The regional education authority equips technology classrooms in secondary schools through a yearly tender.
We need a four-wheel-drive robot chassis on which pupils mount their own controller and sensors.

1. Quantity: 2,000 a year. Price: at most €85 each before tax, with all tooling paid for by the first year's order.
2. It fits a storage box of 270 × 250 × 100 mm inside and weighs at most 1.5 kg with cells.
3. It carries 1.5 kg on top and bears a hand leaning there with 100 N. A wheel rim survives a 70 N sideways knock.
4. With that payload it climbs 10 degrees, turns on the spot and reaches 0.25 m/s on a level floor with charged cells.
5. Each wheel drive withstands 0.49 N m, because pupils later fit stronger motor drivers.
6. Without payload it drives on when it lands on its back. It has 15 mm of ground clearance either way up.
7. It runs two hours at 7.2 W on 7.2 V from rechargeable AA cells (IEC R6, up to 14.5 × 50.5 mm).
8. It recharges in place within 18 hours from a 12 V adapter. The plug is 5.5 × 2.1 mm, 9.5 mm long, centre positive.
9. One press from above stops the drives.
10. It accepts Arduino Uno R3 and Mega 2560 boards with 5 V logic, a 40 × 20 mm hobby servo (screws at 50 × 10 mm), small sensors on 3 mm screws, and model-car wheels with a 12 mm hexagon and M4 centre screw.
11. Use is indoors, on dry floors. Schools change cells, wheels and motors with hand tools.
12. The maker may be any light-engineering firm with welding, milling, turning, printing, laser cutting, bending and assembly. Its suppliers may cover casting, extrusion, stamping, plastics, rubber, foam, electronics and surface finishing.

## Design

## What the floor asks of each wheel

I plan for 1.37 kg with cells. With the payload that is 2.87 kg, or 28 N, so each wheel carries 7.0 N.

- **Slope:** 28 × sin 10° / 4 × 0.0425 m = 0.05 N m a wheel. I double it for rolling drag: 0.10 N m.
- **Turn on the spot:** the tyres scrub sideways. At a friction of 0.7 the need is 0.7 × 7.0 × 155/182 × 0.0425 = 0.18 N m. This governs the drive.
- **Leaning hand:** 100 N, 18 mm forward of the middle, brings a front wheel to 38 N.
- **Kerb knock:** 70 N at the rim's 31 mm radius puts 2.17 N m of bending on the axle.

## Four wheels, either way up

| Choice | Taken | Alternative | Why it loses |
|---|---|---|---|
| Drive | a gearmotor at each wheel | one motor a side with a belt | needs belts, extra axles and bearings, and a motor of twice the torque |
| Wheelbase | 155 mm | 185 mm, the box's limit | a turn needs 0.21 N m |
| Tyre | 85 mm | 70 mm | leaves 12.1 mm under the raised stop button when the robot is on its back |
| | | 100 mm, the box's limit | a turn needs 0.21 N m |
| Body | bent sheet | die-cast tub | a die of perhaps €30,000 adds €15 to each robot in the first year |
| Sheet | 1.9 mm aluminium | 1 mm steel | adds about 0.23 kg, giving 1.60 kg |
| Cells | two layers of three | one layer of six | a 91.5 mm holder is too long for the 85 mm between charge board and servo; set across, it reaches into the driver's place |

The axles lie at half the body's height, so the robot has almost the same clearance on its back. It steers by driving its two sides differently.

## Four motors across a 140 mm body

The rails' inner faces stand 136.2 mm apart. Each motor reaches 54 mm inward with its solder tags, which leaves 28.2 mm between opposite motors. The 26 mm wide charge board fits there at the rear.

The bought 25 mm gearmotor has a 74.83:1 spur gearbox and gives 76 rpm and a peak of 0.49 N m at 6 V. Half that reduction would halve the torque and fail the turn.

The driver is a stock L298N module, chosen for price. It drops 1.4 V plus 1.15 ohm:

- **Running:** about 4.9 V reaches the motors, so 76 × 4.9/6 = 62 rpm, or 0.28 m/s.
- **Stalled:** with both sides blocked, each draws 5.8 / (1.15 + 1.36 + 0.64) = 1.8 A, within the module's 2 A. By current alone a wheel then gets 0.49 × 0.92/2.2 = 0.20 N m. I estimate 0.20 to 0.25 N m, still to be tested. One side blocked alone draws 5.8 / (1.15 + 1.36 + 0.32) = 2.05 A, slightly above the 2 A, and charged cells raise both: the module needs a current limit.

There is no separate wheel bearing. The gearbox's 7 mm long bush carries the wheel, whose middle stands 20.4 mm beyond the bush's nose. To keep that overhang short, the wheel reaches back over its coupling and the tyre runs 2 mm from the body.

## A box that needs no special tools

Two channel rails carry the motors. Floor and lid screw to their flanges, and an end cap slides over each end with 0.3 mm of play in height. The rails have 20 M3 threads tapped straight into the sheet, 3.8 turns each. Pressed-in nuts would wear better but cost more.

Each end cap turns its corners in two 45 degree bends. The facet between them holds sensors that look up or down at an angle.

| Piece | Material | Process | What the process asks |
|---|---|---|---|
| Floor, lid | aluminium 5052-H32 | laser, countersink, anodise; floor also tapped | flat outlines |
| Side rails | aluminium 5052-H32 | laser, two bends, tap, chamfer, countersink, anodise | inside radius equal to the thickness |
| End caps | aluminium 5052-H32 | laser, four bends, countersink, anodise | holes clear of the bends |
| Couplings | brass C360 | turn, mill, tap | two collet set-ups |
| Rims | ABS, chromed | injection moulding | 0.7° draft, two slides for the tyre bed |
| Tyres | natural rubber | compression moulding | two mould halves and a loose core |
| Liners | foam | sawn from tube | a plain ring |
| Charge board | FR4 | etched, placed, soldered | flat |
| Cell mat | polypropylene, 0.5 mm | steel-rule die | one stroke |

At 8,000 a year, a rim mould of perhaps €12,000 costs €1.50 a rim.

## From shaft to tyre

A set screw bears on the shaft's flat, and a second one stands opposite. At 0.49 N m the flat's edge, 1.3 mm off centre, pushes the first screw with 490/1.3 = 380 N, which its M4 brass thread bears easily. The 12 mm hexagon then loads each face of the rim's socket, about 2.1 mm off the face's middle, with 490/6/2.1 = 39 N. That is 2 to 3 MPa in the ABS on average, against a yield of about 40. The tyre's beads are glued into grooves; 490/29.2 = 17 N on 800 mm² hardly loads the glue.

## Power, stop and wires

Two hours at 1 A takes cells of at least 2.0 Ah. The charge board limits charging to 0.18 A, so a full charge takes 2.0 × 1.4/0.18 = 16 hours. The socket stands behind the middle hole of the rear cap.

A latching button rises through the lid. Out, it stands 3 mm proud and the robot runs. Pressed, it turns off a transistor that feeds the drives, and connects the pack for charging.

On its back the robot hides that button, and a transistor can fail shorted. A rocker switch in the floor therefore breaks the pack's plus lead itself. It is rated 6 A, against 4.1 A in a stalled turn, and stands 5.5 mm proud. A stronger driver can draw 7.2/(0.32 + 0.68) = 7.2 A, which needs a larger switch. The rocker switch must be on for charging.

Fourteen leads run inside the body and none crosses a moving joint. A tie round each motor relieves its solder tags. The pack's and the driver's plugs have two and three poles, so they can't be swapped.

## Assembly and repair

1. Snap the rocker switch into the floor. Screw the motors to the rails, and the rails to the floor.
2. Fit the driver, the charge board, then the cell holder on its mat.
3. Push on both plugs and the rocker switch's two leads, then slide on and screw the end caps.
4. Fit couplings and wheels, then the lid.

A wheel comes off with one screw. A motor needs the lid, the end cap beside it, the wheel and the coupling off; a rear one also needs the charge board out. Spare motors come with leads, which clamp in the driver's screw terminals. The lower three cells come out only after the holder is unscrewed. A blown fuse pulls out once the lid and the rear cap are off.

## Check against the tender

- **Price:** not costed; quotes must show at most €85 with tooling. Sheet parts without dies of their own, threads in the sheet, the stock driver and the missing wheel bearings serve it.
- **Box:** met, 240 × 220 × 85 mm in 270 × 250 × 100.
- **Mass:** not shown. 1.37 kg with cells is an estimate close to 1.5 kg; a robot must be weighed.
- **Payload and hand:** to be tested. A palm 80 mm across bends the lid to about 110 MPa, against a yield of about 190. A fingertip with 100 N beside the servo window could dent it, so that edge needs a stiffener.
- **Rim knock:** to be tested. The 4 mm shaft sees about 350 MPa at the coupling's mouth and up to 425 MPa over the flat, so its steel decides. Its yield and the ABS rim's own stress must be found first.
- **Slope:** met by calculation, 0.10 N m against about 0.20.
- **Turn on the spot:** to be tested. The margin is thin, and grippy carpet or a spent pack may stall it. The four motors then draw about 4 × 2.2 × 0.18/0.49 = 3.2 A, at which a 3 A resettable fuse could trip in a long turn. A driver with less drop cures the stall but not such a trip, as the torque sets the current. In a stalled turn, with the 5 V supply's 0.5 A, the pack gives 2 × 1.8 + 0.5 = 4.1 A. The charge board therefore has a 7.5 A blade fuse, which carries three quarters of its rating, 5.6 A, without end and loses little of that in the warm body. A short beyond it draws 7.2/0.32 = 22.5 A, three times the rating, and blows it. The pack's leads and the rocker switch lie ahead of the fuse, which can't break a short there, so the switch's push-on ends need insulating sleeves and the pack's plus end a fuse, neither in the model yet. A long turn also heats the driver with 2 × 1.6 × (1.4 + 1.15 × 1.6) = 10 W, so the test must show whether its thermal shutdown ends the turn.
- **Speed:** 0.28 m/s by calculation, to be tested.
- **0.49 N m a wheel:** to be tested. Coupling, rim and glue bear it by calculation, but for the gearbox it is the peak, with about 0.12 N m for steady running. Its maker must confirm that peak.
- **On its back:** 15 mm of clearance met, 17.1 mm upright, under the floor's rocker switch, and 19.6 mm inverted, under the raised button. The shock of landing is to be tested.
- **Two hours:** not shown. 2.0 Ah leaves no reserve; 2.2 Ah cells, charged in 2.2 × 1.4/0.18 = 17 hours, must be tested. Beds of 14.6 × 55 mm take the largest cells and their springs.
- **Recharge:** 16 to 17 hours by calculation, to be tested. The 9.5 mm plug enters by only 7.3 mm; contact and polarity must be checked.
- **Stop:** to be tested, either way up. Upright, the button relies on a transistor, which could fail shorted; the robot must then be turned over to reach the floor's rocker switch. This calls for a button that breaks the drives' supply itself. On its back, where the button can't be reached, one press on the rocker breaks the pack's lead.
- **Interfaces:** met for boards, servo (42.5 × 20.5 mm window, screws at 50 × 10 mm) and wheels (12 mm hexagon, M4). The Uno's fourth screw uses a slot. The 3 mm sensor holes leave M3 screws no tolerance and must become 3.2 mm. The 5 V supply gives 0.5 A, so a strong servo needs its own.
- **Indoor use:** met. The body is open and has no seals.
- **Repair:** met with hand tools.

The single bush will wear under the overhung wheel, and the lid's threads will wear with frequent opening. Both stay open: they need an outer bearing and pressed-in nuts, or the buyer's consent, not yet asked for.

design.py (build123d, millimetres) builds the pieces and their assembly, and ends with product, the parts list, where each made piece names the folder of its shop programs. Its other words: bodies: what moves as one, the first standing still; joins: how the copies of a body hold; joints: a tree, each at 0 in the pose drawn; holds_by: the pair that keeps a setting, or hand, or load; couples: gears, screws, belts and cables; rolls: how it runs on the floor; cables: drawn only; order: each copy with the way it comes from, and how far; show: about six seconds of the product at work; along: threaded on before the wire is fixed; carries: the load of its use; yearly: how many are made in a year; spec: the ratings, loads, sizes and flows of such a product; drives: what moves each axis; tools: tool points with their payload. Part 1 of 2:

FILE: design.py
"""Four-wheel-drive aluminium robot chassis. x forward, y left, z up."""
import math

from build123d import *


UP = (Align.CENTER, Align.CENTER, Align.MIN)
DOWN = (Align.CENTER, Align.CENTER, Align.MAX)
SIDES = (1, -1)

# Running gear
TYRE_D, TYRE_W = 85, 38
WHEELBASE, TRACK = 155, 182
AXLE_Z = TYRE_D / 2

# Body
T = 1.9
BEND_R = T
BODY_L, BODY_W = 203.4, 140
RAIL_H, RAIL_L, RAIL_FLANGE = 36, 188, 15
CAP_PLAY, LEAD_IN = 0.3, 1.2  # the caps slide over the rails' chamfered flange ends, and their screws close the play
CAP_H = RAIL_H + CAP_PLAY + 2 * T
FLOOR_Z, LID_Z = AXLE_Z - RAIL_H / 2, AXLE_Z + RAIL_H / 2  # the inner faces
PLATE_L, PLATE_R, SEAM = 170, 1, 0.4
FACET = 7.5  # each leg of the end cap's 45 degree corners
TONGUE_GAP, TONGUE_H = 0.4, 26.4  # the rail's web runs on into the end cap
SCREW_Y, PLATE_SCREW_X, CAP_SCREW_X = 61, 78.5, 89.2
M3, M3_DRILL, M3_CLEAR, M3_SINK = 3, 2.5, 3.2, 5.7
HOLE = 3  # accessory holes
PORT_D, PORT_RING, PORT_PITCH = 8, 14, 42  # ringed sensor holes
CAP_PAIR_Y, CAP_ROW_PITCH, CAP_ROW_N = 18.5, 15, 7
RAIL_WINDOW_X, RAIL_WINDOW = 45, (4, 6)
RAIL_HOLE_X, RAIL_HOLE_Z = 55, 8.5
PLATE_SCREWS = [(x, s * SCREW_Y) for s in SIDES for x in (-PLATE_SCREW_X, 0, PLATE_SCREW_X)]
CAP_ROW = [(k - CAP_ROW_N // 2) * CAP_ROW_PITCH for k in range(CAP_ROW_N)]

# Lid
CORNER_Y, CORNER_SLOT_L, CORNER_SLOT_GAP = 51.5, 17.5, 4
SLOT_W = 3.5
ARDUINO_X, UNO_Y, MEGA_Y = -50.3, 33, 48  # each board's corner at its power socket; it lies along -y
UNO_HOLES = [(15.24, 50.8), (66.04, 35.56), (66.04, 7.62)]  # Arduino Uno R3; its fourth screw goes in the rear cross slot
MEGA_HOLES = [(13.97, 2.54), (15.24, 50.8), (90.17, 50.8), (96.52, 2.54)]  # Arduino Mega 2560
BOARD_HOLES = [(ARDUINO_X + across, y - along) for y, holes in ((UNO_Y, UNO_HOLES), (MEGA_Y, MEGA_HOLES)) for along, across in holes]
CROSS_SLOTS = [(ARDUINO_X + MEGA_HOLES[0][1], 53), (10.3, 70)]  # x, length
LONG_SLOTS = [(-26, 43, 37), (53.5, 21, 26.5)]  # x, y, length
PANEL_HOLES = [(17.5, 8), (0, 7), (-17.5, 6)]  # y, diameter
PAIRED_HOLES = [(-41, 27.3), (-4.5, 27.3), (PLATE_SCREW_X, 20)]
SERVO_X, SERVO_WINDOW, SERVO_HOLES, SERVO_HOLE = 53.2, (42.5, 20.5), (50, 10), 3.5  # standard 40 x 20 hobby servo; it is free down to the floor
SERVO_SLIT = (56, 1.5)
TRIANGLE_X, TRIANGLE_L, TRIANGLE_W, TRIANGLE_R, TRIANGLE_TIP_R = -32.5, 28.7, 46, 3.5, 2.5

# Floor
FLOOR_SLOT = (30, 4)  # under each axle
FLOOR_PAIRS = [(-26, 22.5), (-32.5, 18.5), (5, 31.5), (69.5, 42)]  # the first pair's right hole is tapped for the cell holder
FLOOR_SINGLES = [(-3, 0), (56, 0)]
STOP_AT, STOP_CUT, STOP_BEZEL, STOP_PROUD = (46, 28), (19, 13), (21, 15, 2), 5.5  # the rocker switch that snaps into the floor
STOP_BODY_H, STOP_TAB, STOP_TAB_PITCH = 13, (0.8, 4.8, 7), 8

# Gearmotor, 25GA-370: the face is z = 0, the shaft points to +z
GEARBOX_D, GEARBOX_L, FACE_T, BASE_T, SLEEVE_T = 25, 19, 4.5, 2.3, 0.6
MOTOR_SCREWS = 17
BOSS_D, BOSS_H, BOSS_HOLE = 7, 2.5, 7.2
SHAFT_D, SHAFT_PLAY, SHAFT_L, SHAFT_FLAT, FLAT_L = 4, 0.03, 12.5, 3.5, 8.5
CAN_D, CAN_L, CAN_T = 24.4, 30.8, 0.8
TAG_R, TAG_L, TAG_ANGLE = 9, 4.2, 145  # the plus tag; minus lies opposite
VENT_R, VENT_D, GROOVE = 5.2, 1.6, 0.3  # four holes in the end plate; the seams round it and round the gearbox
ROTOR_D, ROTOR_L, SPINDLE_D, SLEEVE_D, SLEEVE_L, COMMUTATOR_D = 15.6, 16, 2, 4.6, 2, 4
MESHES = [(12, 22), (12, 20), (10, 22), (10, 22), (10, 22), (10, 23)]  # pinion, wheel from the motor on
PIN_R, PIN_SPAN, PIN_D = 6.8, 6.4, 1.5  # two gear pins: from the shaft, from each other, diameter
LAYER, WHEEL_T, GEAR_PLAY = 2, (1.2, 1.2, 1.4, 1.6, 1.8), 0.05  # the wheels widen with the torque
GEARS_Z = -GEARBOX_L + BASE_T + 0.1
MOTOR_BACK = -GEARBOX_L - CAN_L
ROTOR_Z = -GEARBOX_L - 13
PIN_TURN = math.asin(PIN_SPAN / 2 / PIN_R)
PINS = [(s * PIN_R * math.sin(PIN_TURN), PIN_R * math.cos(PIN_TURN)) for s in SIDES]
GEAR_AT = [(0, 0), *(PINS[k % 2] for k in range(len(MESHES) - 1)), (0, 0)]  # rotor, five gears, output
MODULES = [2 * math.dist(a, b) / sum(teeth) for a, b, teeth in zip(GEAR_AT, GEAR_AT[1:], MESHES)]
MOTOR_Y = BODY_W / 2 - T

# Coupling: 12 mm model-car wheel hexagon, its motor end is z = 0
COUPLING_L, COUPLING_D, HEX_AF, HEX_L, HEX_CORNERS, EDGE = 30, 11.5, 12, 6.5, 13.6, 0.5
BORE_DRILL, BORE_L = 3.9, 12.5
M4, M4_DRILL, M4_CLEAR, THREAD_L, THREAD_DRILL_L = 4, 3.3, 4.3, 8, 12
SET_SCREW_Z, SET_SCREW_L, MOUTH = 5, 4, 0.3

# Rim and tyre: the wheel's middle is z = 0, the show side +z
RIM_W, LIP_R, LIP_T, SEAT_R, BARREL_R = 36, 31, 2.5, 29.2, 27.4
BEAD_W, BEAD_RIB_R, BEAD_RIB_T = 2.2, 30.7, 1.2
BEAD_Z = RIM_W / 2 - LIP_T - BEAD_W
LIP_STEPS = [(29.5, RIM_W / 2), (29.2, 16.7), (27.9, 16.5)]
DISH = [(BARREL_R, 14.2), (19.8, 11.7), (18, 9.5), (12, 9.5), (6.8, 12)]  # window ring, wall, flat centre, hub cone
DISH_BACK = [(9.2, 8.8), (11.5, 7.5), (18.9, 7.5), (20.8, 9.9), (BARREL_R, 12.1)]
CUP_R, CUP_BORE_R, CUP_Z, WHEEL_SEAT_Z = 6.3, 4.8, 14.2, 12
SOCKET_Z, SOCKET_L, SOCKET_R, SOCKET_PLAY, DRAFT = 10, 5.5, 8.7, 0.2, 0.7
SPOKES, WINDOW_R, WINDOW_W, WINDOW_ARC = 5, 23.8, 6.8, 40
RIB_T, RIB_Z = 1, 1  # a rib behind each spoke, deepest at the barrel
GUSSET_R, GUSSET_W, GUSSET_H = 12.8, 4.4, 2.2
CROWN_R, SHOULDER_R, SHOULDER_Z, SIDEWALL_R, TYRE_T = 40, 37.1, 17.2, 34.8, 1.9
SPIKES, SPIKE_RINGS, SPIKE_FIRST, SPIKE_STEP, SPIKE_D, SPIKE_TIP = 20, 5, 2.4, 3.2, 3.1, 1.2  # rings on each half
TREAD_SEAM = (0.5, 0.4)  # the seam round the crown: it stands out half of the first size
LINER_D, LINER_W = 75, 23.5
COUPLING_Y = TRACK / 2 + SOCKET_Z - COUPLING_L

# Boards: the underside is z = 0
PCB_T, PCB_R = 1.6, 2
POLE_PITCH, POLE_DRILL, WIRE_ENTRY_Z = 5, 1.3, 3.6
HEADER_N, HEADER_PITCH, HEADER_PIN, PIN_DRILL = 6, 2.54, 0.64, 1
DRIVER_SIZE, DRIVER_PITCH, DRIVER_STANDOFF = (56, 43), (47.5, 35), 8  # the stock L298N module
DRIVER_AT = (28, -32.5)  # screwed down to the right of the servo's room
DRIVER_HOLES = [(a * DRIVER_PITCH[0] / 2, b * DRIVER_PITCH[1] / 2) for a, b in ((-1, 1), (1, -1), (1, 1), (-1, -1))]
SUPPLY_TERMINAL = (-21.5, 0, -90)  # x, y, turn
MOTOR_TERMINALS = [(-1.5, 17.5, 180), (-1.5, -17.5, 0)]  # left, right
HEADER_X, SINK_X = -12.5, 17.5
BUTTON_AT, BUTTON_W = (-12, 16.5), 7  # the driver's latching switch stays out, which keeps its own regulator off
DIODE_X, DIODE_Y, DIODE_PITCH, DIODE = 11.8, 16, 3.7, (2.6, 4.3, 2.1)  # a row of four flyback diodes on each side
REGULATOR_X, REGULATOR = -1, (6.1, 6.6, 2.3)
CAPACITOR_AT, CAPACITOR_D, CAPACITOR_H, CAPACITOR_BASE = (-13, -15.5), 6.3, 7.7, 1.5
LAMPS, LAMP = [(-4, 9), (0, 9), (-4, -9), (-17, -10.3)], (2, 1.25, 0.7)
CHIP_W, CHIP_T, CHIP_H, CHIP_Z = 20, 4.5, 10.7, 3  # L298N in its Multiwatt 15 package
CHIP_TAB_T, CHIP_TAB_H, CHIP_HOLE, CHIP_HOLE_Z = 1.6, 17.5, 3.75, 17.7
CHIP_PINS = [((-9.58, -4.5)[k % 2], (7 - k) * HEADER_PITCH / 2) for k in range(15)]  # from the tab's back
SINK_W, SINK_H, SINK_BASE, SINK_DEPTH, SINK_CHEEK, FIN_T, FINS = 23, 23, 3, 10, 6, 1, 6  # the screw ends between the middle fins
CHARGER_X, CHARGER_W, CHARGER_STANDOFF = (-21.5, 24), 26, 10
CHARGER_HOLES = [(7.5, 8.7), (7.5, -8.7)]
PLUG_X, PLUGS = 18, [(6.5, 2), (-4.5, 3)]  # y, poles: the pack's and the driver's plug differ, so they can't be swapped
PLUG_PITCH, PLUG_POST, PLUG_DRILL, PLUG_SEAT, PLUG_H = 3.96, 1.14, 1.7, 3.2, 16.5  # JST VH
SOCKET_X, SOCKET_TABS, SOCKET_SLOT = -8.3, [(0, 0, 90), (-6, 0, 90), (-3, -4.7, 0)], (3, 1)  # 5.5 x 2.1 barrel socket behind the rear cap's middle hole; a 9.5 long plug enters by 7.3
FUSE_AT, FUSE_PITCH = (-7, 8.9), 10  # beside the charging socket
SWITCH_X = WHEELBASE / 2 - PLATE_SCREW_X  # under the lid's middle round hole
SWITCH_W, SWITCH_H, SWITCH_STEM, SWITCH_PITCH, SWITCH_DRILL = 8.5, 8.2, 3.3, (2.5, 5), 0.9
SWITCH_TRAVEL, SWITCH_LATCH = 2.5, 1.5  # from out, which is run: to the bottom, and to where it latches, which is stop
KNOB_D, KNOB_PROUD = 6.2, 1.5  # its black cap stands so far above the lid when latched

# Cell holder for six IEC R6 (AA) cells along y; its underside is z = 0
CELL_D, CELL_L, CELL_PITCH, CELL_PLAY = 14.3, 50.3, 15, 0.3
CELL_MOUTH = 13.6  # each cell clicks in past the ears at both ends of its bed
HOLDER_W, HOLDER_L, HOLDER_H, HOLDER_WALL, HOLDER_NOTCH, RIVET_H = 46.5, 58, 29.8, 1.5, 24, 0.7
LUG_Y, LUG_W, LUG_T, MAT_T, MAT_R = 33.5, 10, 2.6, 0.5, 2  # a screw lug at each end, and the mat that keeps the lower cells off the floor
HOLDER_X, HOLDER_Y = FLOOR_PAIRS[0][0], LUG_Y - FLOOR_PAIRS[0][1]
CELL_Z = [HOLDER_H / 2 + s * CELL_PITCH / 2 for s in SIDES]
CELLS = [(i * CELL_PITCH, z, (-1) ** (k + 1)) for k, (i, z) in enumerate([(i, CELL_Z[0]) for i in (-1, 0, 1)] + [(i, CELL_Z[1]) for i in (1, 0, -1)])]  # x, z, side of plus; in series order
TIE_W, TIE_T = 2.5, 1
WIRE_D, WIRE_BEND, WIRE_PITCH = 1.4, 4.5, 1.8
LEAD_R = (CAN_D + WIRE_D) / 2  # the motor leads lie on the can, under a tie
LEAD_TIE_Z, LANE_X, LANE_Y, LANE_Z = MOTOR_BACK + 9, 62, 45, LID_Z - 4
CHANNEL_Y, OVER_PLUGS = 61, LID_Z - 2.5  # the motor leads run on inside the rails; the plugs' leads turn under the lid


def polar(r, degrees):
    return r * math.cos(math.radians(degrees)), r * math.sin(math.radians(degrees))


# ---------------------------------------------------------------- body


def port_ring():
    return [polar(PORT_RING / 2, a) for a in range(0, 360, 90)]


def rail_openings():
    """All that the laser cuts in the web, about the web's middle."""
    with BuildSketch() as openings:
        Circle(PORT_D / 2)
        with Locations(*port_ring()):
            Circle(HOLE / 2)
        with GridLocations(2 * RAIL_HOLE_X, 2 * RAIL_HOLE_Z, 2, 2):
            Circle(HOLE / 2)
        with GridLocations(2 * RAIL_WINDOW_X, 0, 2, 1):
            RectangleRounded(*RAIL_WINDOW, 0.5)
        with GridLocations(WHEELBASE, 0, 2, 1):
            Circle(BOSS_HOLE / 2)
            with GridLocations(MOTOR_SCREWS, 0, 2, 1):
                Circle(M3_CLEAR / 2)
    return openings.sketch


def rail_tongues():
    """The web's outline between the end caps' inner faces."""
    tip = BODY_L / 2 - T - TONGUE_GAP
    corner = TONGUE_H / 2 - (CAP_H / 2 - FACET - (T + TONGUE_GAP) * math.tan(math.pi / 8))
    with BuildSketch() as web:
        Rectangle(2 * tip, TONGUE_H)
        chamfer(web.vertices(), corner)
    return web.sketch


RAIL_THREADS_X = (-CAP_SCREW_X, -PLATE_SCREW_X, 0, PLATE_SCREW_X, CAP_SCREW_X)
MOTOR_SCREWS_X = [a * WHEELBASE / 2 + b * MOTOR_SCREWS / 2 for a in SIDES for b in SIDES]


def make_side_rail():
    """The web's outside is z = 0 and the flanges rise along +z."""
    with BuildPart() as rail:
        with BuildSketch(Plane.YZ) as channel:
            Rectangle(RAIL_H, RAIL_FLANGE, align=(Align.CENTER, Align.MIN))
            fillet(channel.vertices().group_by(Axis.Y)[0], BEND_R + T)
            with Locations((0, T + RAIL_FLANGE)):
                RectangleRounded(RAIL_H - 2 * T, 2 * RAIL_FLANGE, BEND_R, mode=Mode.SUBTRACT)
        extrude(amount=RAIL_L / 2, both=True)
        extrude(rail_tongues(), T)
        extrude(rail_openings(), T, mode=Mode.SUBTRACT)
        with Locations(*[Location((x, 0, 0), (180, 0, 0)) for x in MOTOR_SCREWS_X]):
            CounterSinkHole(M3_CLEAR / 2, M3_SINK / 2, T, 90)
        with Locations(*[Location((x, 0, BODY_W / 2 - SCREW_Y), (90, 0, 0)) for x in RAIL_THREADS_X]):
            Cylinder(M3 / 2, RAIL_H, mode=Mode.SUBTRACT)  # tapped M3 in both flanges
        with BuildSketch() as flanges:
            Rectangle(RAIL_L, RAIL_H)
            chamfer(flanges.vertices(), LEAD_IN)
            Rectangle(BODY_L, RAIL_H - 2 * LEAD_IN)
        extrude(amount=RAIL_FLANGE, mode=Mode.INTERSECT)
    return rail.part


CAP_DEPTH = (BODY_L - PLATE_L) / 2 - SEAM


CAP_COLUMNS = (-SCREW_Y, *CAP_ROW, SCREW_Y)
CAP_ROW_Z = BODY_L / 2 - CAP_SCREW_X


def cap_openings():
    """The holes in the face."""
    with BuildSketch() as openings:
        with GridLocations(PORT_PITCH, 0, 3, 1):
            Circle(PORT_D / 2)
            with Locations(*port_ring()):
                Circle(HOLE / 2)
        with GridLocations(2 * CAP_PAIR_Y, 0, 2, 1):
            Circle(HOLE / 2)
    return openings.sketch


def make_end_cap():
    """The face's outside is z = 0 and the flanges rise along +z."""
    with BuildPart() as cap:
        with BuildSketch(Plane.YZ):
            for inset, mode in ((0, Mode.ADD), (T, Mode.SUBTRACT)):
                half, leg = CAP_H / 2 - inset, FACET - inset * (2 - math.sqrt(2))
                with BuildLine():
                    edge = FilletPolyline((half, CAP_DEPTH), (half, inset + leg), (half - leg, inset), (leg - half, inset), (-half, inset + leg), (-half, CAP_DEPTH), radius=BEND_R + T - inset)
                    Line(edge @ 1, edge @ 0)
                make_face(mode=mode)
        extrude(amount=BODY_W / 2, both=True)
        extrude(cap_openings(), T, mode=Mode.SUBTRACT)
        for s in SIDES:
            with Locations(*[Location((x, s * (CAP_H - FACET) / 2, FACET / 2), (-135 * s, 0, 0)) for x in CAP_COLUMNS]):
                Hole(HOLE / 2, T + 0.5)
            with Locations(*[Location((x, s * CAP_H / 2, CAP_ROW_Z), (-90 * s, 0, 0)) for x in CAP_ROW]):
                Hole(HOLE / 2, T + 0.5)
            with Locations(*[Location((k * SCREW_Y, s * CAP_H / 2, CAP_ROW_Z), (-90 * s, 0, 0)) for k in SIDES]):
                CounterSinkHole(M3_CLEAR / 2, M3_SINK / 2, T + 0.5, 90)
    return cap.part


def lid_blank():
    with BuildSketch() as triangle:
        Polygon((TRIANGLE_X, TRIANGLE_W / 2), (TRIANGLE_X, -TRIANGLE_W / 2), (TRIANGLE_X + TRIANGLE_L, 0), align=None)
        fillet(triangle.vertices().group_by(Axis.X)[0], TRIANGLE_R)
        fillet(triangle.vertices().sort_by(Axis.X)[-1], TRIANGLE_TIP_R)
    reach = CORNER_SLOT_GAP + CORNER_SLOT_L / 2
    with BuildSketch() as blank:
        RectangleRounded(PLATE_L, BODY_W, PLATE_R)
        add(triangle.sketch, mode=Mode.SUBTRACT)
        with Locations((SERVO_X, 0)):
            RectangleRounded(*SERVO_WINDOW, 0.5, mode=Mode.SUBTRACT)
            SlotOverall(*SERVO_SLIT, mode=Mode.SUBTRACT)
            with GridLocations(*SERVO_HOLES, 2, 2):
                Circle(SERVO_HOLE / 2, mode=Mode.SUBTRACT)
        with GridLocations(2 * PLATE_SCREW_X, 2 * CORNER_Y, 2, 2):
            Circle(HOLE / 2, mode=Mode.SUBTRACT)
        with GridLocations(2 * (PLATE_SCREW_X - reach), 2 * CORNER_Y, 2, 2):
            SlotOverall(CORNER_SLOT_L, HOLE, mode=Mode.SUBTRACT)
        with GridLocations(2 * PLATE_SCREW_X, 2 * (CORNER_Y - reach), 2, 2):
            SlotOverall(CORNER_SLOT_L, HOLE, rotation=90, mode=Mode.SUBTRACT)
        for x, length in CROSS_SLOTS:
            with Locations((x, 0)):
                SlotOverall(length, SLOT_W, rotation=90, mode=Mode.SUBTRACT)
        for x, y, length in LONG_SLOTS:
            with Locations((x, y), (x, -y)):
                SlotOverall(length, SLOT_W, mode=Mode.SUBTRACT)
        for y, d in PANEL_HOLES:
            with Locations((-PLATE_SCREW_X, y)):
                Circle(d / 2, mode=Mode.SUBTRACT)
        with Locations(*[(x, s * y) for x, y in PAIRED_HOLES for s in SIDES]):
            Circle(HOLE / 2, mode=Mode.SUBTRACT)
        with Locations(*PLATE_SCREWS, *BOARD_HOLES):
            Circle(M3_CLEAR / 2, mode=Mode.SUBTRACT)
    return blank.sketch


def make_lid():
    with BuildPart() as lid:
        extrude(lid_blank(), T)
        with Locations(*[(x, y, T) for x, y in PLATE_SCREWS]):
            CounterSinkHole(M3_CLEAR / 2, M3_SINK / 2, T, 90)
    return lid.part


CHARGER_FIXINGS = [(x - WHEELBASE / 2, y) for x, y in CHARGER_HOLES]
DRIVER_FIXINGS = [(DRIVER_AT[0] + x, DRIVER_AT[1] + y) for x, y in DRIVER_HOLES[:2]]  # the other two standoffs only stand on the floor
HOLDER_FIXINGS = [(HOLDER_X, HOLDER_Y + s * LUG_Y) for s in SIDES]
FLOOR_SCREWS = PLATE_SCREWS + DRIVER_FIXINGS + CHARGER_FIXINGS


def floor_blank():
    spares = [(x, s * y) for x, y in FLOOR_PAIRS for s in SIDES if (x, s * y) not in HOLDER_FIXINGS]
    with BuildSketch() as blank:
        RectangleRounded(PLATE_L, BODY_W, PLATE_R)
        with GridLocations(WHEELBASE, 0, 2, 1):
            SlotOverall(*FLOOR_SLOT, rotation=90, mode=Mode.SUBTRACT)
        with Locations(STOP_AT):
            Rectangle(*STOP_CUT, mode=Mode.SUBTRACT)
        with Locations(*FLOOR_SCREWS, *FLOOR_SINGLES, *spares):
            Circle(M3_CLEAR / 2, mode=Mode.SUBTRACT)
    return blank.sketch


def make_floor():
    with BuildPart() as floor:
        extrude(floor_blank(), T)
        with Locations(*[Location((x, y, 0), (180, 0, 0)) for x, y in FLOOR_SCREWS]):
            CounterSinkHole(M3_CLEAR / 2, M3_SINK / 2, T, 90)
        with Locations(*HOLDER_FIXINGS):
            Hole(M3 / 2)  # tapped M3
    return floor.part


# ---------------------------------------------------------------- wheels

DRILL_POINT = math.tan(math.radians(31))  # height of a 118 degree point over its radius


def make_coupling():
    r, head, top = COUPLING_D / 2, HEX_CORNERS / 2, COUPLING_L
    with BuildPart() as coupling:
        with BuildSketch(Plane.XZ):
            Polygon((0, BORE_L + BORE_DRILL / 2 * DRILL_POINT), (SHAFT_D / 2, BORE_L), (SHAFT_D / 2, MOUTH), (SHAFT_D / 2 + MOUTH, 0),
                    (r - EDGE, 0), (r, EDGE), (r, top - HEX_L), (head, top - HEX_L + head - r), (head, top - 2 * EDGE), (head - 2 * EDGE, top),
                    (M4 / 2 + MOUTH, top), (M4 / 2, top - MOUTH), (M4 / 2, top - THREAD_L), (M4_DRILL / 2, top - THREAD_L),
                    (M4_DRILL / 2, top - THREAD_DRILL_L), (0, top - THREAD_DRILL_L - M4_DRILL / 2 * DRILL_POINT), align=None)
        revolve(axis=Axis.Z)
        with BuildSketch():
            RegularPolygon(HEX_AF / 2, 6, major_radius=False)
        extrude(amount=top, mode=Mode.INTERSECT)
        with Locations(Location((0, 0, SET_SCREW_Z), (90, 0, 0))):
            Cylinder(M4 / 2, HEX_CORNERS, mode=Mode.SUBTRACT)  # tapped M4 from both sides
    return coupling.part


def make_rim():
    face, slope = RIM_W / 2, math.tan(math.radians(DRAFT))
    mouth_z, rib_z = SOCKET_Z - SOCKET_L, BEAD_Z - BEAD_RIB_T
    bed = [(SEAT_R, rib_z), (BEAD_RIB_R, rib_z), (BEAD_RIB_R, BEAD_Z), (SEAT_R, BEAD_Z), (SEAT_R, face - LIP_T), (LIP_R, face - LIP_T), (LIP_R, face - 0.4), (LIP_R - 0.4, face)]
    barrel_end = BARREL_R + slope * (DISH_BACK[-1][1] + face)
    with BuildPart() as ribs:
        with BuildSketch(Plane.XY.offset(RIB_Z)):
            with PolarLocations(CUP_R, SPOKES, 180 / SPOKES):
                Rectangle(SEAT_R - CUP_R, RIB_T, align=(Align.MIN, Align.CENTER))
        extrude(amount=face - RIB_Z, taper=-DRAFT)
        with BuildSketch(Plane.XZ):
            Polygon((SOCKET_R - 0.5, mouth_z + 0.3), (SEAT_R - 0.5, RIB_Z), *[(r, z + 0.5) for r, z in reversed([*DISH_BACK[1:], (SEAT_R - 0.5, DISH_BACK[-1][1])])], (SOCKET_R - 0.5, SOCKET_Z), align=None)
        revolve(axis=Axis.Z, mode=Mode.INTERSECT)
    with BuildPart() as rim:
        with BuildSketch(Plane.XZ) as section:
            Polygon(*[(r, -z) for r, z in reversed(bed)], *bed, *LIP_STEPS, *DISH,
                    (CUP_R, CUP_Z), (CUP_BORE_R + 0.2, CUP_Z), (CUP_BORE_R, WHEEL_SEAT_Z), (M4_CLEAR / 2, WHEEL_SEAT_Z),
                    (M4_CLEAR / 2, mouth_z), (SOCKET_R, mouth_z), *DISH_BACK, (barrel_end, 1 - face), (barrel_end + 1, -face), align=None)
            for corners, radius in (((*DISH[1:], *DISH_BACK[1:4]), 1.5), ((DISH[0], DISH_BACK[0], DISH_BACK[-1]), 0.8), ((bed[0], (SEAT_R, -rib_z), (CUP_BORE_R, WHEEL_SEAT_Z)), 0.5)):
                fillet([v for v in section.vertices() if any(math.dist((v.X, v.Y), p) < 0.01 for p in corners)], radius)
        revolve(axis=Axis.Z)
        add(ribs.part)
        with BuildSketch(Plane.XY.offset(DISH[3][1] - 0.1)):  # small gussets round the hub, in line with the spokes
            with PolarLocations(0, SPOKES, 180 / SPOKES):
                Polygon((CUP_R - 0.5, 0.7), (CUP_R - 0.5, -0.7), (GUSSET_R, -GUSSET_W / 2), (GUSSET_R, GUSSET_W / 2), align=None)
        extrude(amount=GUSSET_H, taper=14)
        with BuildSketch(Plane.XY.offset(mouth_z)):
            with BuildLine(mode=Mode.PRIVATE):
                middle = CenterArc((0, 0), WINDOW_R, -WINDOW_ARC / 2, WINDOW_ARC)
            with PolarLocations(0, SPOKES):
                SlotArc(middle, WINDOW_W)
        extrude(amount=face, mode=Mode.SUBTRACT)
        with BuildSketch(Plane.XY.offset(SOCKET_Z)):
            RegularPolygon((HEX_AF + SOCKET_PLAY) / 2, 6, major_radius=False)
        with BuildSketch(Plane.XY.offset(mouth_z)):
            RegularPolygon((HEX_AF + SOCKET_PLAY) / 2 + slope * SOCKET_L, 6, major_radius=False)
        loft(mode=Mode.SUBTRACT)
        chamfer(rim.edges().filter_by(GeomType.LINE).filter_by_position(Axis.Z, mouth_z - 0.01, mouth_z + 0.01).filter_by(lambda e: e.length > HEX_AF / 2), 0.4)
    return rim.part


def tyre_section():
    """The carcass: radius along x, the wheel's axis along y."""
    lip_z, wall_z = RIM_W / 2 - LIP_T, TYRE_W / 2
    inner = (SHOULDER_R - TYRE_T + 0.2, SHOULDER_Z - 0.9)
    with BuildSketch() as section:
        with BuildLine():
            crown = Bezier((SHOULDER_R, -SHOULDER_Z), (2 * CROWN_R - SHOULDER_R, 0), (SHOULDER_R, SHOULDER_Z))
            Bezier((inner[0], -inner[1]), (2 * (CROWN_R - TYRE_T) - inner[0], 0), inner)
            for s, way in ((1, crown % 1), (-1, -(crown % 0))):
                TangentArc((SHOULDER_R, s * SHOULDER_Z), (SIDEWALL_R, s * wall_z), tangent=way)
                Polyline([(r, s * z) for r, z in ((SIDEWALL_R, wall_z), (LIP_R + 0.8, wall_z), (LIP_R, wall_z - 0.8), (LIP_R, lip_z), (SEAT_R, lip_z),
                                                  (SEAT_R, BEAD_Z), (LIP_R + 1.2, BEAD_Z), (SIDEWALL_R - 0.8, wall_z - TYRE_T - 0.2), inner)])
        make_face()
        with Locations((CROWN_R, 0)):
            Rectangle(*TREAD_SEAM)
    return section.sketch


def make_tyre():
    camber = (CROWN_R - SHOULDER_R) / SHOULDER_Z**2
    height = TYRE_D / 2 - CROWN_R
    roots = []
    for ring in range(2 * SPIKE_RINGS):
        step = ring - SPIKE_RINGS + 0.5
        z = math.copysign(SPIKE_FIRST + (abs(step) - 0.5) * SPIKE_STEP, step)
        root = Location((CROWN_R - camber * z**2, 0, z), (0, 90 - math.degrees(math.atan(2 * camber * z)), 0)) * Pos(0, 0, -0.5)
        roots += [Rot(0, 0, (k + ring % 2 / 2) * 360 / SPIKES) * root for k in range(SPIKES)]
    with BuildPart() as spike:
        with BuildSketch(Plane.XZ):
            with BuildLine():
                flank = Bezier((SPIKE_D / 2 + 0.4, 0), (SPIKE_TIP / 2 + 0.3, height / 2), (SPIKE_TIP / 2, height + 0.5))
                Polyline(flank @ 1, (0, height + 0.5), (0, 0), flank @ 0)
            make_face()
        revolve(axis=Axis.Z)
    with BuildPart() as tyre:
        revolve(Plane.XZ.rotated((0, 0, 90 / SPIKES)) * tyre_section(), Axis.Z)
        with Locations(*roots):
            add(spike.part)
    return tyre.part


def make_liner():
    with BuildPart() as liner:
        Cylinder(LINER_D / 2, LINER_W)
        Hole(SEAT_R)
    return liner.part


# ---------------------------------------------------------------- gearmotor (one bought unit


def gear_outline(mesh, wheel):
    """The pinion or the wheel of a mesh: 20 degree involute, shifted 0.3 toward the pinion, one tooth on +x."""
    m, z, shift, angle = MODULES[mesh], MESHES[mesh][wheel], -0.3 if wheel else 0.3, math.radians(20)
    base, tip, root = m * z / 2 * math.cos(angle), m * (z / 2 + 0.95 + shift), m * (z / 2 - 1.25 + shift)

    def flank(r, side, turn):
        roll = math.acos(min(base / r, 1))
        half = (math.pi / 2 + 2 * shift * math.tan(angle) - 0.1) / z + math.tan(angle) - angle - math.tan(roll) + roll
        return polar(r, turn + side * math.degrees(half))

    radii = (root, m * z / 2, (m * z / 2 + tip) / 2, tip)  # three chords a flank
    with BuildSketch() as outline:
        Polygon(*[flank(r, side, k * 360 / z) for k in range(z) for side in (-1, 1) for r in radii[::-side]], align=None)
    return outline.sketch


def gear_turns():
    """The angle of rotor, gears and output at which all teeth are in mesh."""
    turns = [0]
    for (pinion, wheel), at, mate in reversed(list(zip(MESHES, GEAR_AT, GEAR_AT[1:]))):
        line = math.degrees(math.atan2(at[1] - mate[1], at[0] - mate[0]))
        turns.insert(0, line + 180 - 180 / pinion - (turns[0] - line) * wheel / pinion)
    return turns


def make_gearbox():
    room = GEARBOX_L - FACE_T - BASE_T
    with BuildPart() as box:
        Cylinder(GEARBOX_D / 2, GEARBOX_L, align=DOWN)
        chamfer(box.edges().filter_by(GeomType.CIRCLE), 0.4)
        with Locations((0, 0, -FACE_T)):
            Cylinder(GEARBOX_D / 2 - SLEEVE_T, room, align=DOWN, mode=Mode.SUBTRACT)
            with Locations(*PINS):
                Cylinder(PIN_D / 2, room, align=DOWN)
            with Locations(polar(9, 235), polar(9, 305)):
                Cylinder(2, room, align=DOWN)  # pillars
        with Locations((*PINS[1], -FACE_T), (*PINS[1], -FACE_T - room + LAYER)):
            Cylinder(PIN_D, LAYER, align=DOWN)  # spacers
        Hole(BOSS_D / 2, FACE_T)
        with GridLocations(MOTOR_SCREWS, 0, 2, 1):
            Hole(M3 / 2, FACE_T + 0.1)
        with Locations((0, 0, -GEARBOX_L)):
            Cylinder(SLEEVE_D / 2 + CAN_T, BASE_T, align=UP, mode=Mode.SUBTRACT)
        with BuildSketch(Plane.XZ), Locations((GEARBOX_D / 2, BASE_T - GEARBOX_L - GROOVE)):
            Rectangle(2 * GROOVE, 2 * GROOVE)
        revolve(axis=Axis.Z, mode=Mode.SUBTRACT)
    return box.part


def make_output_bush():
    with BuildPart() as bush:
        with Locations((0, 0, BOSS_H)):
            Cylinder(BOSS_D / 2, BOSS_H + FACE_T, align=DOWN)
        chamfer(bush.edges().group_by(Axis.Z)[-1], 0.3)
        Hole(SHAFT_D / 2)
    return bush.part


def make_output_shaft():
    gear_z = GEARS_Z + (len(MESHES) - 1) * LAYER
    with BuildPart() as shaft:
        with Locations((0, 0, gear_z)):
            Cylinder((SHAFT_D - SHAFT_PLAY) / 2, SHAFT_L - gear_z, align=UP)
        chamfer(shaft.edges().group_by(Axis.Z)[-1], 0.3)
        with Locations((0, SHAFT_FLAT - SHAFT_D / 2, SHAFT_L)):
            Box(SHAFT_D, SHAFT_D, FLAT_L, align=(Align.CENTER, Align.MIN, Align.MAX), mode=Mode.SUBTRACT)
        extrude(Pos(0, 0, gear_z) * gear_outline(len(MESHES) - 1, 1), -FACE_T - GEAR_PLAY - gear_z)
        with Locations((0, 0, BOSS_H + GEAR_PLAY)):
            Cylinder(SHAFT_D / 2 + 0.7, 0.25, align=UP)  # retaining ring
    return shaft.part


def compound_gear(mesh):
    """The wheel of one mesh with the pinion of the next."""
    with BuildPart() as gear:
        extrude(gear_outline(mesh, 1), WHEEL_T[mesh])
        extrude(gear_outline(mesh + 1, 0), 2 * LAYER - GEAR_PLAY)
        Hole((PIN_D + GEAR_PLAY) / 2)
    return gear.part


def make_first_gear():
    return compound_gear(0)


def make_second_gear():
    return compound_gear(1)


def make_third_gear():
    return compound_gear(2)


def make_fourth_gear():
    return compound_gear(3)


def make_fifth_gear():
    return compound_gear(4)


SLEEVES_Z = (-GEARBOX_L, MOTOR_BACK - 0.7)
TAGS = [Location((*polar(TAG_R, a), MOTOR_BACK), (0, 0, a)) for a in (TAG_ANGLE, TAG_ANGLE + 180)]


def make_motor_can():
    with BuildPart() as can:
        with Locations((0, 0, -GEARBOX_L)):
            Cylinder(CAN_D / 2, CAN_L, align=DOWN)
        fillet(can.edges().group_by(Axis.Z)[-1], 1)
        with Locations((0, 0, MOTOR_BACK + CAN_T)):
            Cylinder(CAN_D / 2 - CAN_T, CAN_L - 2 * CAN_T, align=UP, mode=Mode.SUBTRACT)
        with Locations((0, 0, SLEEVES_Z[0]), (0, 0, MOTOR_BACK - 1.5)):
            Cylinder(SLEEVE_D / 2 + CAN_T, SLEEVE_L, align=UP)  # bearing bosses
        with Locations((0, 0, SLEEVES_Z[1])):
            Cylinder(SLEEVE_D / 2, CAN_L + 2 * SLEEVE_L, align=UP, mode=Mode.SUBTRACT)
        with Locations(*TAGS):
            Box(3.6, 2.2, 2 * CAN_T, mode=Mode.SUBTRACT)
        with Locations((0, 0, MOTOR_BACK)), PolarLocations(VENT_R, 4, TAG_ANGLE + 45):
            Cylinder(VENT_D / 2, CAN_T, align=UP, mode=Mode.SUBTRACT)
        with BuildSketch(Plane.XZ), Locations((CAN_D / 2 - CAN_T - GROOVE, MOTOR_BACK)):
            Rectangle(GROOVE, 2 * GROOVE)
        revolve(axis=Axis.Z, mode=Mode.SUBTRACT)
    return can.part


def make_motor_magnets():
    with BuildPart() as magnets:
        with Locations((0, 0, ROTOR_Z)):
            Cylinder(CAN_D / 2 - CAN_T, ROTOR_L + 2)
            Hole(ROTOR_D / 2 + 0.4)
            Box(7, CAN_D, CAN_L, rotation=(0, 0, TAG_ANGLE), mode=Mode.SUBTRACT)
    return magnets.part


def make_motor_sleeves():
    with BuildPart() as sleeves:
        with Locations(*[(0, 0, z) for z in SLEEVES_Z]):
            Cylinder(SLEEVE_D / 2, SLEEVE_L, align=UP)
        Hole(SPINDLE_D / 2, -2 * MOTOR_BACK)
    return sleeves.part


def make_motor_tag_bases():
    with BuildPart() as bases:
        with Locations(*TAGS):
            Box(3.6, 2.2, 2 * CAN_T)
            Box(2.1, 0.3, 2 * CAN_T, mode=Mode.SUBTRACT)
    return bases.part


def make_motor_brushes():
    """Each solder tag runs on inside as a brush that lies on the commutator."""
    with BuildPart() as brushes:
        with Locations(*TAGS):
            with Locations((0, 0, -TAG_L)):
                Box(2.1, 0.3, TAG_L + 4, align=UP)
            with Locations((COMMUTATOR_D / 2 - TAG_R, 0, 2.5)):
                Box(TAG_R - COMMUTATOR_D / 2, 1.5, 1.5, align=(Align.MIN, Align.CENTER, Align.MIN))
    return brushes.part


def armature():
    with BuildSketch() as lamination:
        Circle(ROTOR_D / 2)
        Circle(ROTOR_D / 2 - 1.2, mode=Mode.SUBTRACT)
        with PolarLocations(ROTOR_D / 2, 3, 60):
            Rectangle(4, 2, mode=Mode.SUBTRACT)
        with PolarLocations(ROTOR_D / 4 - 0.3, 3):
            Rectangle(ROTOR_D / 2 - 0.6, 2.4)
        Circle(SPINDLE_D)
    return Pos(0, 0, ROTOR_Z) * lamination.sketch


def make_rotor():
    with BuildPart() as rotor:
        with Locations((0, 0, SLEEVES_Z[1] + GEAR_PLAY)):
            Cylinder((SPINDLE_D - SHAFT_PLAY) / 2, GEARS_Z - SLEEVES_Z[1], align=UP)
        extrude(armature(), ROTOR_L / 2, both=True)
        extrude(Pos(0, 0, GEARS_Z) * gear_outline(0, 0), WHEEL_T[0] + 0.4)
    return rotor.part


def make_rotor_winding():
    with BuildPart() as winding:
        with Locations((0, 0, ROTOR_Z)):
            with PolarLocations(4.2, 3):
                Box(3.2, 6.2, ROTOR_L + 4)
        fillet(winding.edges().filter_by(lambda e: abs(e.length - 3.2) < 0.01), 1.8)
        with Locations((0, 0, MOTOR_BACK + 2)):
            Cylinder(COMMUTATOR_D / 2, ROTOR_Z - ROTOR_L / 2 - MOTOR_BACK - 2, align=UP)
        extrude(armature(), ROTOR_L / 2, both=True, mode=Mode.SUBTRACT)
        Hole((SPINDLE_D - SHAFT_PLAY) / 2, -2 * MOTOR_BACK)
    return winding.part


# ---------------------------------------------------------------- boards and their parts


def poles(count, pitch=POLE_PITCH):
    return [(k - (count - 1) / 2) * pitch for k in range(count)]


def terminal_pins(terminal, count):
    x, y, turn = terminal
    return [(x + polar(p, turn)[0], y + polar(p, turn)[1]) for p in poles(count)]


HEADER_PINS = [(0, ((HEADER_N - 1) / 2 - k) * HEADER_PITCH) for k in range(HEADER_N)]
SWITCH_PINS = [(x, s * SWITCH_PITCH[1] / 2) for s in SIDES for x in poles(3, SWITCH_PITCH[0])]
DIODES = [(DIODE_X + x, s * DIODE_Y) for s in SIDES for x in poles(4, DIODE_PITCH)]
PLUG_PINS = [[(PLUG_X, y - p) for p in poles(count, PLUG_PITCH)] for y, count in PLUGS]


def make_driver_board():
    with BuildPart() as board:
        with BuildSketch():
            RectangleRounded(*DRIVER_SIZE, PCB_R)
            with Locations(*DRIVER_HOLES):
                Circle(M3_CLEAR / 2, mode=Mode.SUBTRACT)
            with Locations(*terminal_pins(SUPPLY_TERMINAL, 3), *[p for t in MOTOR_TERMINALS for p in terminal_pins(t, 2)]):
                Circle(POLE_DRILL / 2, mode=Mode.SUBTRACT)
            with Locations(*[(HEADER_X, y) for _, y in HEADER_PINS]):
                Circle(PIN_DRILL / 2, mode=Mode.SUBTRACT)
            with Locations((SINK_X, 0)), Locations(*CHIP_PINS):
                Circle(PIN_DRILL / 2, mode=Mode.SUBTRACT)
        extrude(amount=PCB_T)
    return board.part


def make_charge_board():
    with BuildPart() as board:
        with BuildSketch():
            with Locations((sum(CHARGER_X) / 2, 0)):
                RectangleRounded(CHARGER_X[1] - CHARGER_X[0], CHARGER_W, PCB_R)
            with Locations(*CHARGER_HOLES):
                Circle(M3_CLEAR / 2, mode=Mode.SUBTRACT)
            with Locations(*PLUG_PINS[0], *PLUG_PINS[1]):
                Circle(PLUG_DRILL / 2, mode=Mode.SUBTRACT)
            with Locations(FUSE_AT), GridLocations(FUSE_PITCH, 0, 2, 1):
                Circle(PLUG_DRILL / 2, mode=Mode.SUBTRACT)
            with Locations((SWITCH_X, 0)), Locations(*SWITCH_PINS):
                Circle(SWITCH_DRILL / 2, mode=Mode.SUBTRACT)
            with Locations(*[Location((SOCKET_X + x, y), turn) for x, y, turn in SOCKET_TABS]):
                SlotOverall(*SOCKET_SLOT, mode=Mode.SUBTRACT)
        extrude(amount=PCB_T)
    return board.part


def make_heat_sink():
    """The chip's tab lies on x = 0, between two cheeks."""
    with BuildPart() as sink:
        with BuildSketch() as section:
            Rectangle(SINK_BASE, SINK_W, align=(Align.MIN, Align.CENTER))
            with GridLocations(0, (SINK_W - FIN_T) / (FINS - 1), 1, FINS):
                Rectangle(SINK_DEPTH, FIN_T, align=(Align.MIN, Align.CENTER))
            with GridLocations(0, SINK_W - FIN_T, 1, 2):
                Rectangle(SINK_CHEEK, FIN_T, align=(Align.MAX, Align.CENTER))
            fillet(section.vertices(), 0.4)
        extrude(amount=SINK_H)
        with Locations(Location((0, 0, CHIP_HOLE_Z), (0, -90, 0))):
            Hole(M3 / 2, SINK_BASE + 0.5)  # tapped M3
    return sink.part


CHIP_FOOT = (Align.MAX, Align.CENTER, Align.MIN)


def make_bridge_chip():
    with BuildPart() as chip:
        with Locations((-CHIP_TAB_T, 0, CHIP_Z)):
            Box(CHIP_T - CHIP_TAB_T, CHIP_W, CHIP_H, align=CHIP_FOOT)
    return chip.part


def make_bridge_leads():
    """The chip's tab and its fifteen leads. They stand on the board's top, the back of the tab on x = 0."""
    root = -2.9
    with BuildPart() as leads:
        with Locations((0, 0, CHIP_Z)):
            Box(CHIP_TAB_T, CHIP_W, CHIP_TAB_H, align=CHIP_FOOT)
        chamfer(leads.edges().filter_by(Axis.X).group_by(Axis.Z)[-1], 3)
        with Locations(Location((0, 0, CHIP_HOLE_Z), (0, 90, 0))):
            Hole(CHIP_HOLE / 2, CHIP_TAB_T)
        for x, y in CHIP_PINS:
            with BuildSketch(Plane.XZ.offset(-y)):
                Polygon((root - 0.25, CHIP_Z), (root - 0.25, 2.5), (x - 0.25, 1.6), (x - 0.25, -3), (x + 0.25, -3), (x + 0.25, 1.2), (root + 0.25, 2.1), (root + 0.25, CHIP_Z), align=None)
            extrude(amount=0.35, both=True)
    return leads.part


def make_driver_parts():
    """The bodies of diodes and regulator, and the bases of capacitor and button, on the board's top."""
    with BuildPart() as parts:
        with Locations(*DIODES):
            Box(*DIODE, align=UP)
        with Locations((REGULATOR_X, 0)):
            Box(*REGULATOR, align=UP)
        with Locations(CAPACITOR_AT):
            Box(CAPACITOR_D + 0.3, CAPACITOR_D + 0.3, CAPACITOR_BASE, align=UP)
        with Locations(BUTTON_AT):
            Box(BUTTON_W, BUTTON_W, BUTTON_W / 2, align=UP)
    return parts.part


def make_driver_metal():
    with BuildPart() as metal:
        with Locations(*DIODES):
            Box(1.4, DIODE[1] + 1.4, 1, align=UP)
        with Locations((REGULATOR_X + REGULATOR[0] / 2, 0)):
            Box(2, 5.3, 0.5, align=UP)
        with Locations((REGULATOR_X - REGULATOR[0] / 2, 0)), GridLocations(0, 4.6, 1, 2):
            Box(3, 0.8, 0.5, align=CHIP_FOOT)
        with Locations(CAPACITOR_AT):
            Cylinder(CAPACITOR_D / 2, CAPACITOR_H, align=UP)
        fillet(metal.edges().group_by(Axis.Z)[-1], 0.4)
        with Locations(*LAMPS):
            Box(*LAMP, align=UP)
        add(make_driver_parts(), mode=Mode.SUBTRACT)
    return metal.part


def make_driver_button():
    with BuildPart() as button:
        with Locations((*BUTTON_AT, BUTTON_W / 2)):
            Box(BUTTON_W, BUTTON_W, BUTTON_W / 2, align=UP)
            Box(3, 2, BUTTON_W + 1.5, align=UP)
    return button.part


def terminal_housing(count):
    """Stands on the board's top; the wires enter from -y."""
    with BuildPart() as housing:
        with BuildSketch(Plane.YZ):
            Polygon((-4, 0), (3.6, 0), (3.6, 6.4), (3.2, 10), (-2.6, 10), (-4, 6.4), align=None)
        extrude(amount=count * POLE_PITCH / 2, both=True)
        with GridLocations(POLE_PITCH, 0, count, 1):
            with Locations((0, -4, 1.2)):
                Box(3.8, 6.4, 5.2, align=(Align.CENTER, Align.MIN, Align.MIN), mode=Mode.SUBTRACT)
            with Locations((0, 0, 6)):
                Cylinder(1.85, 4, align=UP, mode=Mode.SUBTRACT)
            Cylinder(0.55, 4, mode=Mode.SUBTRACT)
    return housing.part


def terminal_clamps(count):
    with BuildPart() as clamps:
        with GridLocations(POLE_PITCH, 0, count, 1):
            with Locations((0, 0, 1.2)):
                Box(3.8, 4.8, 5.2, align=UP)
                Cylinder(0.5, 5, align=DOWN)
            with Locations((0, 0, WIRE_ENTRY_Z)):
                Box(2.4, 6, 3.2, mode=Mode.SUBTRACT)
            with Locations((0, 0, 6.4)):
                Cylinder(1.75, 2.4, align=UP)  # clamping screw
                Cylinder(1.25, 2.1, align=DOWN)
            with Locations((0, 0, 8.8)):
                Box(4, 0.6, 1.6, mode=Mode.SUBTRACT)
    return clamps.part


def make_terminal_housing():
    return terminal_housing(2)


def make_terminal_clamps():
    return terminal_clamps(2)


def make_supply_terminal_housing():
    return terminal_housing(3)


def make_supply_terminal_clamps():
    return terminal_clamps(3)


def make_header_bar():
    with BuildPart() as bar:
        Box(HEADER_PITCH, HEADER_N * HEADER_PITCH, HEADER_PITCH, align=UP)
        with Locations(*HEADER_PINS):
            Box(HEADER_PIN - 0.04, HEADER_PIN - 0.04, HEADER_PITCH, align=UP, mode=Mode.SUBTRACT)
    return bar.part


def make_header_pins():
    with BuildPart() as pins:
        with Locations(*[(x, y, -3) for x, y in HEADER_PINS]):
            Box(HEADER_PIN, HEADER_PIN, 11.5, align=UP)
    return pins.part


def make_charging_socket_body():
    """Stands on the board's top; the plug enters from -x."""
    with BuildPart() as body:
        with Locations((-13.7, 0, 0)):
            Box(3.5, 9, 11, align=(Align.MIN, Align.CENTER, Align.MIN))
            Box(14.5, 9, 6.5, align=(Align.MIN, Align.CENTER, Align.MIN))
        with Locations(Location((-13.7, 0, 6.5), (0, 90, 0))):
            Cylinder(4.05, 14.5, align=UP)
            Cylinder(3.2, 9.5, align=UP, mode=Mode.SUBTRACT)
    return body.part


def make_charging_socket_contacts():
    with BuildPart() as contacts:
        with Locations(Location((-12.7, 0, 6.5), (0, 90, 0))):
            Cylinder(1, 8.5, align=UP)
        with Locations(*[Location((x, y), turn) for x, y, turn in SOCKET_TABS]):
            Box(2.7, 0.6, 3.5, align=DOWN)
        with Locations(SOCKET_TABS[2][:2]):
            Box(2.7, 0.4, 3.5, align=UP)
    return contacts.part


def plug_header(count):
    """Stands on the board's top, its posts along y and its lock on the -x side."""
    with BuildPart() as header:
        with BuildSketch(Plane.XZ):
            Polygon((-3.1, 0), (4.8, 0), (4.8, PLUG_SEAT), (-2.2, PLUG_SEAT), (-2.2, 9.4), (-3, 9.4), (-3.7, 7.6), (-3.1, 7.6), align=None)
        extrude(amount=count * PLUG_PITCH / 2, both=True)
        with Locations((0, 0, -3.7)), GridLocations(0, PLUG_PITCH, 1, count):
            Box(PLUG_POST, PLUG_POST, 14.6, align=UP)
    return header.part


def plug(count):
    """As it sits on its header."""
    with BuildPart() as housing:
        with Locations((-2, 0, PLUG_SEAT)):
            Box(6.8, count * PLUG_PITCH, PLUG_H - PLUG_SEAT, align=(Align.MIN, Align.CENTER, Align.MIN))
        with BuildSketch(Plane.XZ):  # latch
            Polygon((-2, 14.5), (-4.6, 14.5), (-4.6, 6), (-3.8, 6), (-3.2, 7.1), (-3.2, 7.5), (-3.8, 7.5), (-3.8, 13.5), (-2, 13.5), align=None)
        extrude(amount=2, both=True)
        with GridLocations(0, PLUG_PITCH, 1, count):
            Box(PLUG_POST, PLUG_POST, PLUG_H, align=UP, mode=Mode.SUBTRACT)
            with Locations((0, 0, PLUG_H)):
                Box(3, 2.8, 6, align=DOWN, mode=Mode.SUBTRACT)
    return housing.part


def make_pack_header():
    return plug_header(PLUGS[0][1])


def make_pack_plug():
    return plug(PLUGS[0][1])


def make_supply_header():
    return plug_header(PLUGS[1][1])


def make_supply_plug():
    return plug(PLUGS[1][1])

def make_fuse():
    """The blade fuse in its holder. It stands on the board's top."""
    with BuildPart() as fuse:
        Box(16, 6.6, 9, align=UP)
        Box(10.9, 3.8, 16, align=UP)
        with GridLocations(FUSE_PITCH, 0, 2, 1):
            Box(1.2, 0.8, 3.5, align=DOWN)
    return fuse.part


def make_stop_switch():
    """The floor's outside is z = 0 and the rocker points to -z, drawn set to run."""
    end = STOP_CUT[0] / 2 - 0.1
    with BuildPart() as switch:
        Box(2 * end, STOP_CUT[1] - 0.2, STOP_BODY_H, align=UP)
        Box(*STOP_BEZEL, align=DOWN)
        with BuildSketch(Plane.XZ):  # ears that snap in behind the floor
            Polygon((-end - 0.5, T), (end + 0.5, T), (end, T + 4), (-end, T + 4), align=None)
        extrude(amount=2.5, both=True)
        with BuildSketch(Plane.XZ):  # rocker
            Polygon((-8, -1), (-8, -STOP_PROUD), (0, -3.2), (8, -2.4), (8, -1), align=None)
        extrude(amount=5.5, both=True)
        with Locations((0, 0, STOP_BODY_H)), GridLocations(STOP_TAB_PITCH, 0, 2, 1):
            Box(*STOP_TAB, align=UP)
    return switch.part


def make_switch_body():
    """Stands on the board's top."""
    with BuildPart() as body:
        Box(SWITCH_W, SWITCH_W, SWITCH_H, align=UP)
        chamfer(body.edges().group_by(Axis.Z)[-1], 0.3)
        with Locations((0, 0, SWITCH_H)):
            Box(SWITCH_STEM + 0.2, SWITCH_STEM + 0.2, 1, align=DOWN, mode=Mode.SUBTRACT)
        with Locations((0, 0, SWITCH_H - 0.7)):  # room for the stem's foot
            Box(SWITCH_STEM + 1.2, SWITCH_STEM + 1.2, SWITCH_TRAVEL + 1.1, align=DOWN, mode=Mode.SUBTRACT)
        with Locations(*SWITCH_PINS):
            Box(0.6, 0.3, 3.5, align=DOWN)
    return body.part


def make_switch_button():
    """The stem with its long cap, latched in."""
    foot, skirt = SWITCH_H - 1.75 - SWITCH_LATCH, SWITCH_H + SWITCH_TRAVEL - SWITCH_LATCH + 0.2
    top = RAIL_H + T + KNOB_PROUD - CHARGER_STANDOFF - PCB_T
    with BuildPart() as button:
        with Locations((0, 0, foot)):
            Box(SWITCH_STEM + 1, SWITCH_STEM + 1, 1, align=UP)
            Box(SWITCH_STEM, SWITCH_STEM, skirt - foot, align=UP)
        with Locations((0, 0, skirt)):
            Cylinder(KNOB_D / 2, top - skirt, align=UP)
        fillet(button.edges().group_by(Axis.Z)[-1], 0.8)
    return button.part


# ---------------------------------------------------------------- supply

HOLDER_INSIDE = HOLDER_L / 2 - HOLDER_WALL


def make_holder_contacts():
    """Rivets through the end walls, and the strips that put the cells in series."""
    with BuildPart() as links:
        for x, z, plus in CELLS:
            for side, high in ((plus, RIVET_H), (-plus, 0.3)):
                with Locations(Location((x, side * (HOLDER_L / 2 + 0.3), z), (90 * side, 0, 0))):
                    Cylinder(1.2, 0.3 + HOLDER_WALL, align=UP)
                    Cylinder(1.9, 0.3, align=UP)
                    with Locations((0, 0, 0.3 + HOLDER_WALL)):
                        Cylinder(2.2 if side == plus else 4.6, high, align=UP)
        for (x, z, plus), (x2, z2, _) in zip(CELLS, CELLS[1:]):
            with Locations(((x + x2) / 2, plus * (HOLDER_INSIDE - 0.15), (z + z2) / 2)):
                Box(abs(x2 - x) + 1, 0.3, abs(z2 - z) + 1)
    return links.part


def holder_lugs():
    with BuildSketch() as lugs:
        SlotCenterToCenter(2 * LUG_Y, LUG_W, rotation=90)
        Rectangle(LUG_W, HOLDER_L, mode=Mode.SUBTRACT)
        with GridLocations(0, 2 * LUG_Y, 1, 2):
            Circle(M3_CLEAR / 2, mode=Mode.SUBTRACT)
    return lugs.sketch


def make_holder_tray():
    with BuildPart() as tray:
        with BuildSketch(Plane.XZ):
            RectangleRounded(HOLDER_W, HOLDER_H, 4, align=(Align.CENTER, Align.MIN))
        extrude(amount=HOLDER_L / 2, both=True)
        with BuildSketch(Plane.XZ):
            with Locations(*[(x, z) for x, z, _ in CELLS]):
                Circle((CELL_D + CELL_PLAY) / 2)
            with Locations(*[(x, z + math.copysign(CELL_PITCH / 2, z - HOLDER_H / 2)) for x, z, _ in CELLS]):
                Rectangle(CELL_MOUTH, CELL_PITCH)
        extrude(amount=HOLDER_INSIDE, both=True, mode=Mode.SUBTRACT)
        with BuildSketch(Plane.YZ):  # room for fingers
            with Locations(Location((0, 0), 0), Location((0, HOLDER_H), 180)):
                Trapezoid(HOLDER_NOTCH + 18, 9, 45, align=(Align.CENTER, Align.MIN))
        extrude(amount=HOLDER_W, both=True, mode=Mode.SUBTRACT)
        with GridLocations(HOLDER_W, 0, 2, 1):
            Box(3, HOLDER_NOTCH, HOLDER_H, align=UP, mode=Mode.SUBTRACT)
        with Locations((CELL_PITCH / 2, -HOLDER_L / 2, 0)):  # groove for a lead
            Box(1.4, 1.2, HOLDER_H, align=UP, mode=Mode.SUBTRACT)
        extrude(holder_lugs(), LUG_T)
        add(make_holder_contacts(), mode=Mode.SUBTRACT)
    return tray.part


def make_cell_mat():
    with BuildPart() as mat:
        with BuildSketch():
            RectangleRounded(HOLDER_W, HOLDER_L, MAT_R)
            add(holder_lugs())
        extrude(amount=MAT_T)
    return mat.part


def make_holder_spring():
    """9 long when free; drawn as the cell presses it."""
    fitted = 2 * HOLDER_INSIDE - CELL_L - RIVET_H - 0.9
    coil = Helix(fitted / 2.5, fitted, 4, cone_angle=-30)
    with BuildPart() as spring:
        with BuildSketch(Plane(coil @ 0, z_dir=coil % 0)):
            Circle(0.35)
        sweep(path=coil, is_frenet=True)
    return spring.part


def make_cell():
    with BuildPart() as cell:
        Cylinder(CELL_D / 2, CELL_L - 1.2, align=UP)
        chamfer(cell.edges().filter_by(GeomType.CIRCLE), 0.45)
        Cylinder(2.55, CELL_L, align=UP)
    return cell.part


LEADS = [(tag.position.X, math.sqrt(LEAD_R**2 - tag.position.X**2)) for tag in TAGS]
TIE_HEAD = (4.5, 4.6, 3.8)


def make_lead_tie():
    """Drawn tight round a motor's can and both its leads."""
    with BuildPart() as tie:
        with BuildSketch() as loop:
            Circle(CAN_D / 2)
            with Locations(*LEADS):
                Circle(WIRE_D / 2)
            make_hull()
            inside = loop.sketch_local
            offset(amount=TIE_T)
            add(inside, mode=Mode.SUBTRACT)
        extrude(amount=TIE_W / 2, both=True)
        with Locations(Location((0, -CAN_D / 2, 0), (90, 0, 0))):
            Box(*TIE_HEAD, align=UP)
    return tie.part


# ---------------------------------------------------------------- fasteners


def cross_recess(across, depth):
    with BuildPart() as recess:
        Cone(across / 6, across / 2, depth, align=DOWN)
        with BuildSketch():
            Rectangle(across, across / 4)
            Rectangle(across / 4, across)
        extrude(amount=-depth, mode=Mode.INTERSECT)
    return recess.part


FLAT_HEAD_D, FLAT_SCREW_L = 5.6, 6  # ISO 7046 M3 x 6


def make_countersunk_screw():
    rim = (M3_SINK - FLAT_HEAD_D) / 2
    with BuildPart() as screw:
        with BuildSketch(Plane.XZ):
            Polygon((0, 0), (0, -FLAT_SCREW_L), (M3 / 2 - 0.3, -FLAT_SCREW_L), (M3 / 2, 0.3 - FLAT_SCREW_L), (M3 / 2, (M3 - M3_SINK) / 2), (FLAT_HEAD_D / 2, -rim), (FLAT_HEAD_D / 2, 0), align=None)
        revolve(axis=Axis.Z)
        add(cross_recess(3.2, 1.8), mode=Mode.SUBTRACT)
    return screw.part
